**Kick-off: roof end clamp with its own short rail**

Our installers fix framed solar modules to sheet-metal roofs. At the outer edge of a row they need an end clamp with a short rail: the rail is screwed to the roof, the frame's edge lies on it, and the clamp holds the frame down. We expect 100,000 sets a year. It is a cheap product, so cost weighs in every choice.

**Frames and loads**
- Frames are 30 or 35 mm high. One kit must fit both, with no extra pieces.
- Cover 8 to 12 mm of the frame's top edge. To limit shading, nothing may stand more than 6 mm above it.
- Modules measure up to 2 m² and are held at four points. Design for 1,600 Pa of wind suction and 2,400 Pa of snow. At 1.5 times the suction the frame must not come loose.

**Roof**
- The set sits on a sealing pad 20 mm wide.
- Two self-drilling roof screws, 5.5 or 6.3 mm, hold it. Their heads and sealing washers are up to 16 mm across and together 9 mm high.
- Footprint at most 140 x 50 mm, because longer pieces bridge dents in the sheet.
- Leave at least 20 mm of air under the module.

**Installation**
- The module's edge may fall up to 25 mm either side of its planned place. The set must take that up without new holes.
- Fitting, yearly checking and removal are done from above with ordinary hand tools.
- At most 120 g a set, without roof screws and pad, since installers carry hundreds up a ladder.

**Environment**
Twenty years outdoors, in rain, sun and frost, with no rust streaks and no trapped water. Frames are earthed by their own lugs and wire, so the set need not bond them.

**Design reasoning**

**What pulls on it**

A 2 m² module at 1,600 Pa is pulled up with 3,200 N, so each of its four points sees 800 N, and 1,200 N with the factor of 1.5. Snow at 2,400 Pa puts 1,200 N down on each rail. Snow goes straight from frame to rail to roof. Uplift has to travel through the clamp, its screw and the rail, so it sizes most of the set.

**Where the screw goes**

The obvious clamp has its screw through a top plate level with the lip. With a 4 mm plate, a 2 mm washer and an 8 mm M8 head, that stands 14 mm above the frame, and the limit is 6. So I put the screw low, on a shelf beside the frame. The section becomes a step: a lip over the frame, a web against its side, a shelf for the screw, and a leg down to the rail. Only the 4 mm lip stands above the frame.

The step also solves the two frame heights. A 5 mm packer would be an extra piece, and a toothed height adjuster at least one more. Instead I make web and shelf different lengths, 20 and 25 mm outside, with lip and leg alike. The leg holds the shelf's top 14 mm above the rail, and the underside of the 4 mm lip is 16 mm above that, so the grip is 14 + 16 = 30 mm. Turned over, web and shelf change places, lip and leg too, and the grip is 14 + 21 = 35 mm. Each flat gets its own 8.5 mm hole. The lip reaches 9 mm over the frame either way.

**Sharing the screw's force**

The clamp is a beam: the leg stands on the rail, the lip on the frame, and the screw pulls between them. I choose M8 at 8 N·m, which gives about 8 / (0.2 x 0.008) = 5,000 N.

For the 30 mm frame the screw is 11 mm from the middle of the leg's foot and 16 mm from the root of the lip. The frame gets 11/27 of the pull, 2.0 kN. If it touched only the lip's tip it would get 11/36, 1.5 kN.

For the 35 mm frame the shelf is shorter. A hole 11 mm from the corner would leave 6 mm to the foot, and a frame touching the tip would get 6/31 of the pull, 970 N. That is less than the 1,200 N I must hold. With the hole at 8.5 mm the share is 8.5/31, or 1.37 kN at worst, and 1.9 kN at the root. The 13 mm head still clears the web by 2 mm.

The shelf is the hard-worked place. With a 4 mm wall, the leg on the 30 mm frame would carry 2.9 kN at 11 mm, or 32 N·m. The washer spreads the pull round a ring and takes off about 8, leaving 24. Beside the hole, 31.5 mm of width and 3.8 mm of thickness under the drill groove would give a modulus of 76 mm³, so the skin would reach about 320 MPa. 6061-T6 yields at about 240. The whole section would give way at about 27 N·m, so 8 N·m of torque would leave a slight set, and 10 would put about 29 N·m into the shelf, slightly past that. Even on a cheap product a bent shelf must not let a module go in a gale, so web and shelf are 5 mm thick, for about 5 g and 1 mm of the lip's reach. The lip's root is then 1 mm farther from the screw and the shelf sees 25 N·m, which on 121 mm³ is about 205 MPa. A torque of 10 N·m makes that about 250, just past yield. The 240 is a minimum and most bars are stronger, but I can't count on that; 10 is the most I allow, to be tested. At worst, with 10 N·m and the frame at the lip's tip, the shelf sees about 38 N·m: its skin yields, but the section holds to about 44. At 6 mm the skin would see about 215 MPa, so the shelf must grow to that before release, with the lip still covering 8 mm or more. I still ask for a torque wrench.

**A rail that lets the clamp slide**

Fixed threads in the rail cannot take up 25 mm either way. A nut sliding in a slotted channel can. The rail is 120 mm long with its roof holes 60 mm apart, so the clamp's screw can stand anywhere within 30 mm of the middle with the whole clamp over the rail.

The slot is 18.5 mm wide, which lets a 16 mm sealing washer and its driver down to the floor. The rail is 26 mm high. In use the screw's tip stands 12 mm above the roof side. A roof screw's head reaches 2.4 + 9 = 11.4 mm, so at nominal sizes the clamp may stand right over one.

The danger in a thin channel is that the nut spreads it. Each lip takes 2.5 kN about 2.3 mm inside its wall's middle, nearly 6 N·m trying to roll a 1.5 mm wall outward. I slope the lips' undersides down toward the slot at 15°, and the nut's shoulders match. The seats then pull the walls inward with up to 2,500 x tan 15° = 670 N a side before friction, and the nut stops them after 0.35 mm. Outside, the flanges' wings run 6.5 mm down the walls as braces. The stress left in the walls isn't worked out yet, and must be before release.

The nut is 20 mm long. Its raised middle, 17.8 mm wide, stands in the slot and keeps it from turning. It is 9 mm high, so under its countersink the full M8 thread is about one diameter long. An M8 x 25 screw would leave about 6.7 mm of full thread engaged. An M8 x 30 fills the nut and passes 4.5 mm through.

**Metal and making**

Bent steel is the other candidate. A 1 mm rail unfolds to about 88 mm and weighs 83 g. A 3 mm clamp unfolds to 68 mm and weighs 64 g. That is over 120 g before any fastener, and cut edges rust. Aluminium 6061-T6 gives 51 g for the rail (159 mm² x 120 mm) and about 32 g for the clamp.

At 100,000 sets a year extrusion dies pay for themselves, and most of the useful shapes run lengthwise: hooks, braces, serrations and drill grooves. Rail and clamp are extruded, sawn, drilled, tumbled and anodised 15 µm. That asks for fairly even walls, 0.4 mm corners and a slot wide enough for a sturdy die tongue. The nut is extruded, sawn, drilled, countersunk and tapped. It stays bare, because a coat would tighten its thread.

Bought parts are a stainless M8 x 30 cap screw to ISO 4762 with a 6 mm socket, and a stainless DIN 7980 spring washer, which fits under the head. At 5,000 N it lies flat, so it does little against settling.

**Putting it together**

The washer goes on the screw, the screw through the shelf, and the nut onto the screw with its shoulders toward the clamp. The nut slides into the rail's open end. For shipping, the shelf lies on the flanges with the leg over the rail's end, and the screw is nipped up.

In that position the lip covers one roof hole, so on the roof the clamp set is slid off first. The rail is screwed down over its pad, the clamp goes back on with its screw slackened, held up by hand, and is slid to the frame and tightened. For a 35 mm frame the nut is run off and the clamp turned over.

**Against the brief**

- **Frames of 30 and 35 mm, no extra pieces:** met.
- **Cover 8 to 12 mm; at most 6 mm above the frame:** met, 9 and 4 mm.
- **Suction:** at full torque the grip works out at 1.37 kN or more against 1.2 kN, if the friction factor is the 0.2 I assumed. Above about 0.23 it falls short, so the screw's pull must be measured, also after settling. At 5,000 N the shelf's skin is at about 205 MPa, or about 250, just past yield, if a 30 mm frame touches only the lip's tip; to be tested with the 6 mm shelf, which isn't drawn yet. Another weak spot is the rail's floor. For one of 1.8 mm I estimate 80 MPa at 800 N with the clamp midway between the roof screws, but 165 over one. At 1.5 times the load that would be about 250, just past yield, and about 350 if the lip's tip reached 25 mm past that screw, which then takes 85/60 of the pull. Midway is the better place, but the frame's edge decides where the clamp stands. The floor is therefore 2.4 mm thick: the stress falls with the square of the thickness, to about 200 MPa, and 0.6 mm is left over the tallest roof screw.
- **Snow:** each wall carries 600 N and stands 3 mm outside the pad's edge, so the bevels below it bend. Spread over 50 mm of rail, 1,800 N·mm on their 2 mm thick root is about 54 MPa; to be tested, above all with only 14 mm of frame on the rail.
- **Edge 25 mm either way:** met, 30.
- **Pad and roof screws:** met for pad and holes, with a 20 mm underside and 6.5 mm holes. The 0.6 mm over the tallest head isn't sure: ISO 4762 lets the cap screw be 0.42 mm longer, and extrusions usually vary by more than the other 0.18, so the rail must grow 1 mm taller before release.
- **Footprint 140 x 50 mm:** met, 120 x 40 in use and 124 long as shipped.
- **Air gap of 20 mm:** met, 26.
- **Hand tools from above:** met, a 6 mm key on a torque wrench.
- **Mass of 120 g:** met, 112.
- **Twenty years outdoors:** not met yet, and to be tested. The open ends drain, but the bare nut touches stainless steel, and the leg's narrow foot will mark the rail's coat. The screw's upturned socket traps water, a miss until it gets a plug or a drain. The floor's fatigue in gusts is still to be calculated.
- **Cost:** not costed; dies, pieces and finishing need quotes first.

The shelf has little to spare. If a 30 mm frame touched only the lip's tip, 8 N·m would load the shelf as hard as 10 N·m does with the frame at the lip's root. The set is also no earthing device, as the brief allows.

Please fit no sets on roofs until the clamp and rail have passed the suction and snow tests.

design.py (build123d, millimetres) builds the pieces and their assembly, and ends with product, the parts list, where each made piece names the folder of its shop programs. Its other words: bodies: what moves as one, the first standing still; joints: a tree, each at 0 in the pose drawn; after: joints that move first; holds_by: the pair that keeps a setting, or hand, or load; stops: copies that meet at the end of a range; order: each copy with the way it comes from, and how far; show: about six seconds of the product at work; stands: false if it is held, hung or bolted down; mounted: what a wall, door or bench holds; comes_out: pulls right out; carries: the load of its use; yearly: how many are made in a year; spec: the ratings, loads, sizes and flows of such a product; tools: tool points with their payload.

FILE: design.py
"""End clamp for framed solar modules of 30 or 35 mm, on a mini rail."""
from math import radians, tan

from build123d import *


EDGE_R = 0.4  # corners of the extrusions

# Rail
RAIL_L, RAIL_W, RAIL_H = 120, 27.5, 26
RAIL_WALL, RAIL_FLOOR = 1.5, 2.4
CHANNEL_W = RAIL_W - 2 * RAIL_WALL
BASE_W, BEVEL_H = 20, 5  # underside, and the bevels beside it
FLOOR_W, FLOOR_BEVEL_H = 18.5, 5.8  # the same inside
FLANGES_W, SLOT_W = 32, 18.5
LIP_T, WING_T = 2, 1  # a flange's inner lip, and the edge of its outer wing
WING_ROOT = 6.5  # the wing's underside slopes down to the wall and braces it
HOOK_ANGLE, HOOK_SETBACK = 15, 0.5  # the lips hook down into the nut, which ties the walls together
FLOOR_GROOVE_R, FLOOR_GROOVE_DEPTH = 0.8, 0.3  # centres a drill point; a roof screw's rubber washer fills it
ROOF_HOLE_D, ROOF_HOLE_PITCH = 6.5, 60  # for ISO 15480 ST5.5 or ST6.3 roof screws

# End clamp: taken off the screw and turned over, web and shelf change places, and so do lip and leg
FRAME_LOW, FRAME_HIGH = 30, 35  # module frames that it grips
CLAMP_L, CLAMP_T = 40, 5  # web and shelf are thicker than the jaws
JAW, JAW_T = 14, 4  # lip and leg, outside
JAW_BEVEL, JAW_TIP = 2.5, 2
LEG_DROP = JAW - CLAMP_T
WEB, SHELF = FRAME_LOW - JAW + JAW_T, FRAME_HIGH - JAW + JAW_T
HOLE_D = 8.5  # clearance for M8
GROOVE_AT, WEB_HOLE_AT = 11, 8.5  # from the corner of web and shelf; the shelf's hole is on its groove
GROOVE_R, GROOVE_DEPTH = 0.8, 0.2
TOOTH_PITCH, TOOTH_DEPTH, JAW_TEETH = 1.2, 0.4, 6  # serrations

# Cap screw, ISO 4762 M8 x 30
SCREW_D, SCREW_L, PITCH, TIP_CHAMFER = 8, 30, 1.25, 0.8
HEAD_D, HEAD_H, HEAD_R, HEAD_CHAMFER = 13, 8, 1, 0.3
KEY_AF, KEY_DEPTH, MOUTH_D, MOUTH_DEPTH = 6, 4.4, 7.6, 0.5  # socket for an ISO 2936 key
KNURLS, KNURL_DEPTH, KNURL_FROM = 50, 0.15, 1.5

# Spring washer, DIN 7980 size 8: 4 high when free, 2 when flat
WASHER_OD, WASHER_T, WASHER_R = 12.7, 2, 0.2  # square wire
WASHER_H = 3.7  # under the finger-tight screw
WASHER_SPLIT = 6  # degrees

# Channel nut: the slot and the walls keep it from turning, and its shoulders rise behind the lips' hooks
NUT_PLAY = 0.35  # a side
NUT_L, NUT_SHOULDER_H, NUT_NECK_H, NUT_BEVEL = 20, 7.5, 1.5, 4
NUT_W = CHANNEL_W - 2 * NUT_PLAY
NUT_NECK_W = SLOT_W - 2 * NUT_PLAY
NUT_SINK_D = 8.6  # leads the screw in

# Parked, finger tight: the shelf lies on the flanges and the leg hangs over the rail's end;
# the washer goes flat before the screw's tip reaches the floor
CLAMP_Y, SHELF_Z = SHELF - JAW_T, RAIL_H + CLAMP_T
SCREW_Y = CLAMP_Y - GROOVE_AT
LIP_Z, HEAD_Z = RAIL_H - LIP_T, SHELF_Z + WASHER_H
SCREW_AT = (0, SCREW_Y, SHELF_Z)
WASHER_TURN, SCREW_TURN = 15, 45  # degrees about the screw

# In use the screw is slackened, the clamp lifted and slid to the frame, and drawn down onto its leg
# with 8 N m (10 at most): 5 kN in the screw, 2 kN of it on the frame
LIFT = LEG_DROP + 2 * PITCH  # leg and lip clear the flanges and the frame
SCREW_TRAVEL = LIP_Z + NUT_NECK_H - HEAD_Z + SCREW_L  # until it leaves the nut
FULL_LIFT = SCREW_TRAVEL - 2 * PITCH  # the last threads still hold
TIGHT, SLACK, OPEN, UNSCREWED = (360 * rise / PITCH for rise in (LEG_DROP, LIFT, FULL_LIFT, SCREW_TRAVEL))
UPLIFT_N, SNOW_N = 800, 1200  # wind under the clamp's lip; module and snow on the rail's flanges


def hook_drop(x):
    """How far the seat of nut and lip lies under the lip's root, at x from the rail's middle."""
    return (CHANNEL_W / 2 - x) * tan(radians(HOOK_ANGLE))


def make_rail():
    outer, inner, hook = RAIL_W / 2, CHANNEL_W / 2, SLOT_W / 2 + HOOK_SETBACK
    with BuildPart() as rail:
        with BuildSketch(Plane.XZ) as section:
            Polygon((0, 0), (BASE_W / 2, 0), (outer, BEVEL_H), (outer, RAIL_H - WING_ROOT),
                    (FLANGES_W / 2, RAIL_H - WING_T), (FLANGES_W / 2, RAIL_H),
                    (SLOT_W / 2, RAIL_H), (SLOT_W / 2, LIP_Z), (hook, LIP_Z - hook_drop(hook)), (inner, LIP_Z),
                    (inner, FLOOR_BEVEL_H), (FLOOR_W / 2, RAIL_FLOOR), (0, RAIL_FLOOR), align=None)
            mirror(about=Plane.YZ)
            fillet(section.vertices(), EDGE_R)
            with Locations((0, RAIL_FLOOR + FLOOR_GROOVE_R - FLOOR_GROOVE_DEPTH)):
                Circle(FLOOR_GROOVE_R, mode=Mode.SUBTRACT)
        extrude(amount=RAIL_L / 2, both=True)
        with GridLocations(0, ROOF_HOLE_PITCH, 1, 2):
            Hole(ROOF_HOLE_D / 2)
    return rail.part


def clamp_arm(span):
    """Half of the clamp's section: a grooved flat with a serrated jaw at its end."""
    grip = span - JAW_T
    with BuildSketch() as arm:
        Polygon((0, 0), (CLAMP_T, -CLAMP_T), (CLAMP_T, grip), (JAW, grip),
                (JAW, grip + JAW_TIP), (JAW - JAW_BEVEL, span), (0, span), align=None)
        fillet(arm.vertices().filter_by(lambda v: v.Y > GROOVE_AT), EDGE_R)
        with Locations((GROOVE_DEPTH - GROOVE_R, GROOVE_AT)):
            Circle(GROOVE_R, mode=Mode.SUBTRACT)
        with Locations([(JAW - (i + 1) * TOOTH_PITCH, grip) for i in range(JAW_TEETH)]):
            RegularPolygon(TOOTH_DEPTH, 4, mode=Mode.SUBTRACT)
    return arm.sketch


def make_end_clamp():
    web = clamp_arm(WEB)
    shelf = clamp_arm(SHELF).rotate(Axis((0, 0, 0), (-1, 1, 0)), 180)
    with BuildPart() as clamp:
        with BuildSketch(Plane.YZ) as section:
            add([web, shelf])
            fillet(section.vertices().sort_by_distance((0, 0))[:2], EDGE_R)
        extrude(amount=CLAMP_L / 2, both=True)
        with Locations(Location((0, -GROOVE_AT, 0)), Location((0, 0, WEB_HOLE_AT), (90, 0, 0))):
            Hole(HOLE_D / 2)
    return clamp.part


def make_channel_nut():
    side, neck = NUT_W / 2, NUT_NECK_W / 2
    with BuildPart() as nut:
        with BuildSketch(Plane.XZ) as section:
            Polygon((0, -NUT_SHOULDER_H), (side - NUT_BEVEL, -NUT_SHOULDER_H),
                    (side, NUT_BEVEL - NUT_SHOULDER_H), (side, -hook_drop(side)), (neck, -hook_drop(neck)),
                    (neck, NUT_NECK_H), (0, NUT_NECK_H), align=None)
            fillet(section.vertices().filter_by(lambda v: v.X > 0), EDGE_R)
            mirror(about=Plane.YZ)
        extrude(amount=NUT_L / 2, both=True)
        with Locations((0, 0, NUT_NECK_H)):
            CounterSinkHole(SCREW_D / 2, NUT_SINK_D / 2, counter_sink_angle=90)  # M8-6H
    return nut.part


def make_cap_screw():
    with BuildPart() as screw:
        with BuildSketch():
            Circle(HEAD_D / 2)
        extrude(amount=HEAD_H)
        fillet(screw.edges().sort_by(Axis.Z)[-1], HEAD_R)
        chamfer(screw.edges().sort_by(Axis.Z)[0], HEAD_CHAMFER)
        with BuildSketch():
            Circle(SCREW_D / 2)
        extrude(amount=-SCREW_L)
        chamfer(screw.edges().sort_by(Axis.Z)[0], TIP_CHAMFER)
        with BuildSketch(Plane.XY.offset(HEAD_H)):
            RegularPolygon(KEY_AF / 2, 6, major_radius=False)
        extrude(amount=-KEY_DEPTH, mode=Mode.SUBTRACT)
        with Locations((0, 0, HEAD_H - MOUTH_DEPTH / 2)):
            Cone(KEY_AF / 2, MOUTH_D / 2, MOUTH_DEPTH, mode=Mode.SUBTRACT)
        with BuildSketch(Plane.XY.offset(KNURL_FROM)):
            with PolarLocations(HEAD_D / 2, KNURLS):
                RegularPolygon(KNURL_DEPTH, 4)
        extrude(amount=HEAD_H, mode=Mode.SUBTRACT)
    return screw.part


def make_spring_washer():
    radius, rise = (WASHER_OD - WASHER_T) / 2, WASHER_H - WASHER_T
    with BuildPart() as washer:
        with BuildLine():
            Helix(rise * 360 / (360 - WASHER_SPLIT), rise, radius, lefthand=True)
        with BuildSketch(Plane.XZ):
            with Locations((radius, WASHER_T / 2)):
                RectangleRounded(WASHER_T, WASHER_T, WASHER_R)
        sweep(is_frenet=True)
    return washer.part


if __name__ == "__main__":
    assembly = Compound(children=[
        Location((0, RAIL_L / 2, 0)) * make_rail(),  # Rail-1
        Location((0, SCREW_Y, LIP_Z)) * make_channel_nut(),  # Channel nut-1
        Location((0, CLAMP_Y, SHELF_Z)) * make_end_clamp(),  # End clamp-1
        Location(SCREW_AT, WASHER_TURN) * make_spring_washer(),  # Spring washer-1
        Location((0, SCREW_Y, HEAD_Z), SCREW_TURN) * make_cap_screw(),  # Cap screw-1
    ])

product = {
    "name": "PV module end clamp with mini rail",
    "yearly": 100000,
    "pieces": {
        "Rail": {"folder": "rail", "material": "aluminium 6061-T6", "finish": "anodised aluminium"},
        "End clamp": {"folder": "end_clamp", "material": "aluminium 6061-T6", "finish": "anodised aluminium"},
        "Channel nut": {"folder": "channel_nut", "material": "aluminium 6061-T6", "finish": "aluminium"},
        "Cap screw": {"bought": "ISO4762 M8x30", "material": "stainless steel 304", "finish": "stainless steel"},
        "Spring washer": {"bought": "stainless split spring washer DIN 7980 for M8, free height 4",
                          "material": "stainless spring steel 301", "finish": "stainless steel", "grams": 1},
    },
    # the washer is also free to turn, and a slack nut hangs from the screw below the lips
    "bodies": {"rail": ["Rail-1"], "nut": ["Channel nut-1"], "screw": ["Cap screw-1"],
               "washer": ["Spring washer-1"], "clamp": ["End clamp-1"]},
    "joints": [
        {"name": "slide", "type": "slide", "on": "rail", "moves": "nut", "at": [0, SCREW_Y, LIP_Z], "axis": [0, 1, 0],
         "range": [-SCREW_Y - NUT_L / 2, RAIL_L - SCREW_Y + NUT_L / 2], "comes_out": True,
         "after": {"screw": SLACK, "lift": LIFT}, "holds_by": ["Channel nut-1", "Rail-1"]},
        {"name": "screw", "type": "screw", "on": "nut", "moves": "screw", "at": SCREW_AT, "axis": [0, 0, 1],
         "pitch": PITCH, "range": [0, UNSCREWED], "comes_out": True},
        # a hand lifts the slack clamp; it falls back on its leg, where the screw clamps it
        {"name": "lift", "type": "slide", "on": "nut", "moves": "washer", "at": SCREW_AT, "axis": [0, 0, 1],
         "range": [0, FULL_LIFT], "after": {"screw": OPEN}, "holds_by": "hand"},
        {"name": "swivel", "type": "hinge", "on": "washer", "moves": "clamp", "at": SCREW_AT, "axis": [0, 0, 1],
         "after": {"screw": SLACK, "lift": LIFT}, "holds_by": ["End clamp-1", "Spring washer-1"]},
    ],
    "stops": [{"joint": "lift", "at": 0, "between": ["End clamp-1", "Rail-1"]},
              {"joint": "lift", "at": FULL_LIFT, "between": ["Spring washer-1", "Cap screw-1"]}],  # with the screw open
    "order": [
        {"put": ["Rail-1"]},
        {"group": "clamp set", "steps": [
            {"put": ["Cap screw-1"]},
            {"put": ["Spring washer-1"], "from": [0, 0, -1], "travel": 30},
            {"put": ["End clamp-1"], "from": [0, 0, -1], "travel": 50},
            {"put": ["Channel nut-1"], "from": [0, 0, -1], "travel": 25}]},  # screwed on
        {"put": ["@clamp set"], "from": [0, -1, 0], "travel": 40},
    ],
    "show": [{"move": {"screw": SLACK, "lift": LIFT}, "seconds": 2.5},
             {"move": {"slide": RAIL_L / 2 - SCREW_Y}, "seconds": 1.5},
             {"move": {"screw": TIGHT, "lift": LEG_DROP}, "seconds": 2}],
    "stands": False, "mounted": ["Rail-1"],  # on site, by two sealed roof screws over an EPDM pad
    "carries": [{"on": ["End clamp-1"], "newtons": UPLIFT_N, "way": [0, 0, 1]}, {"on": ["Rail-1"], "newtons": SNOW_N}],
    "spec": {
        "size": [RAIL_L + JAW_T, CLAMP_L, SHELF_Z + WEB], "grams": 112, "watts_lost": 0,
        "loads": [{"on": "End clamp-1", "newtons": UPLIFT_N, "way": [0, 0, 1],
                   "at": [0, CLAMP_Y + JAW / 2, SHELF_Z + WEB - JAW_T]}],
        "mates": [["Channel nut-1", "M8"], ["Rail-1", f"holes {ROOF_HOLE_PITCH}"],
                  ["End clamp-1", f"PV frame {FRAME_LOW} or {FRAME_HIGH}"]],
        "swap": {"pull": [0, -1, 0], "grip": "End clamp-1", "release": "screw", "live": False, "tools": True},
    },
}
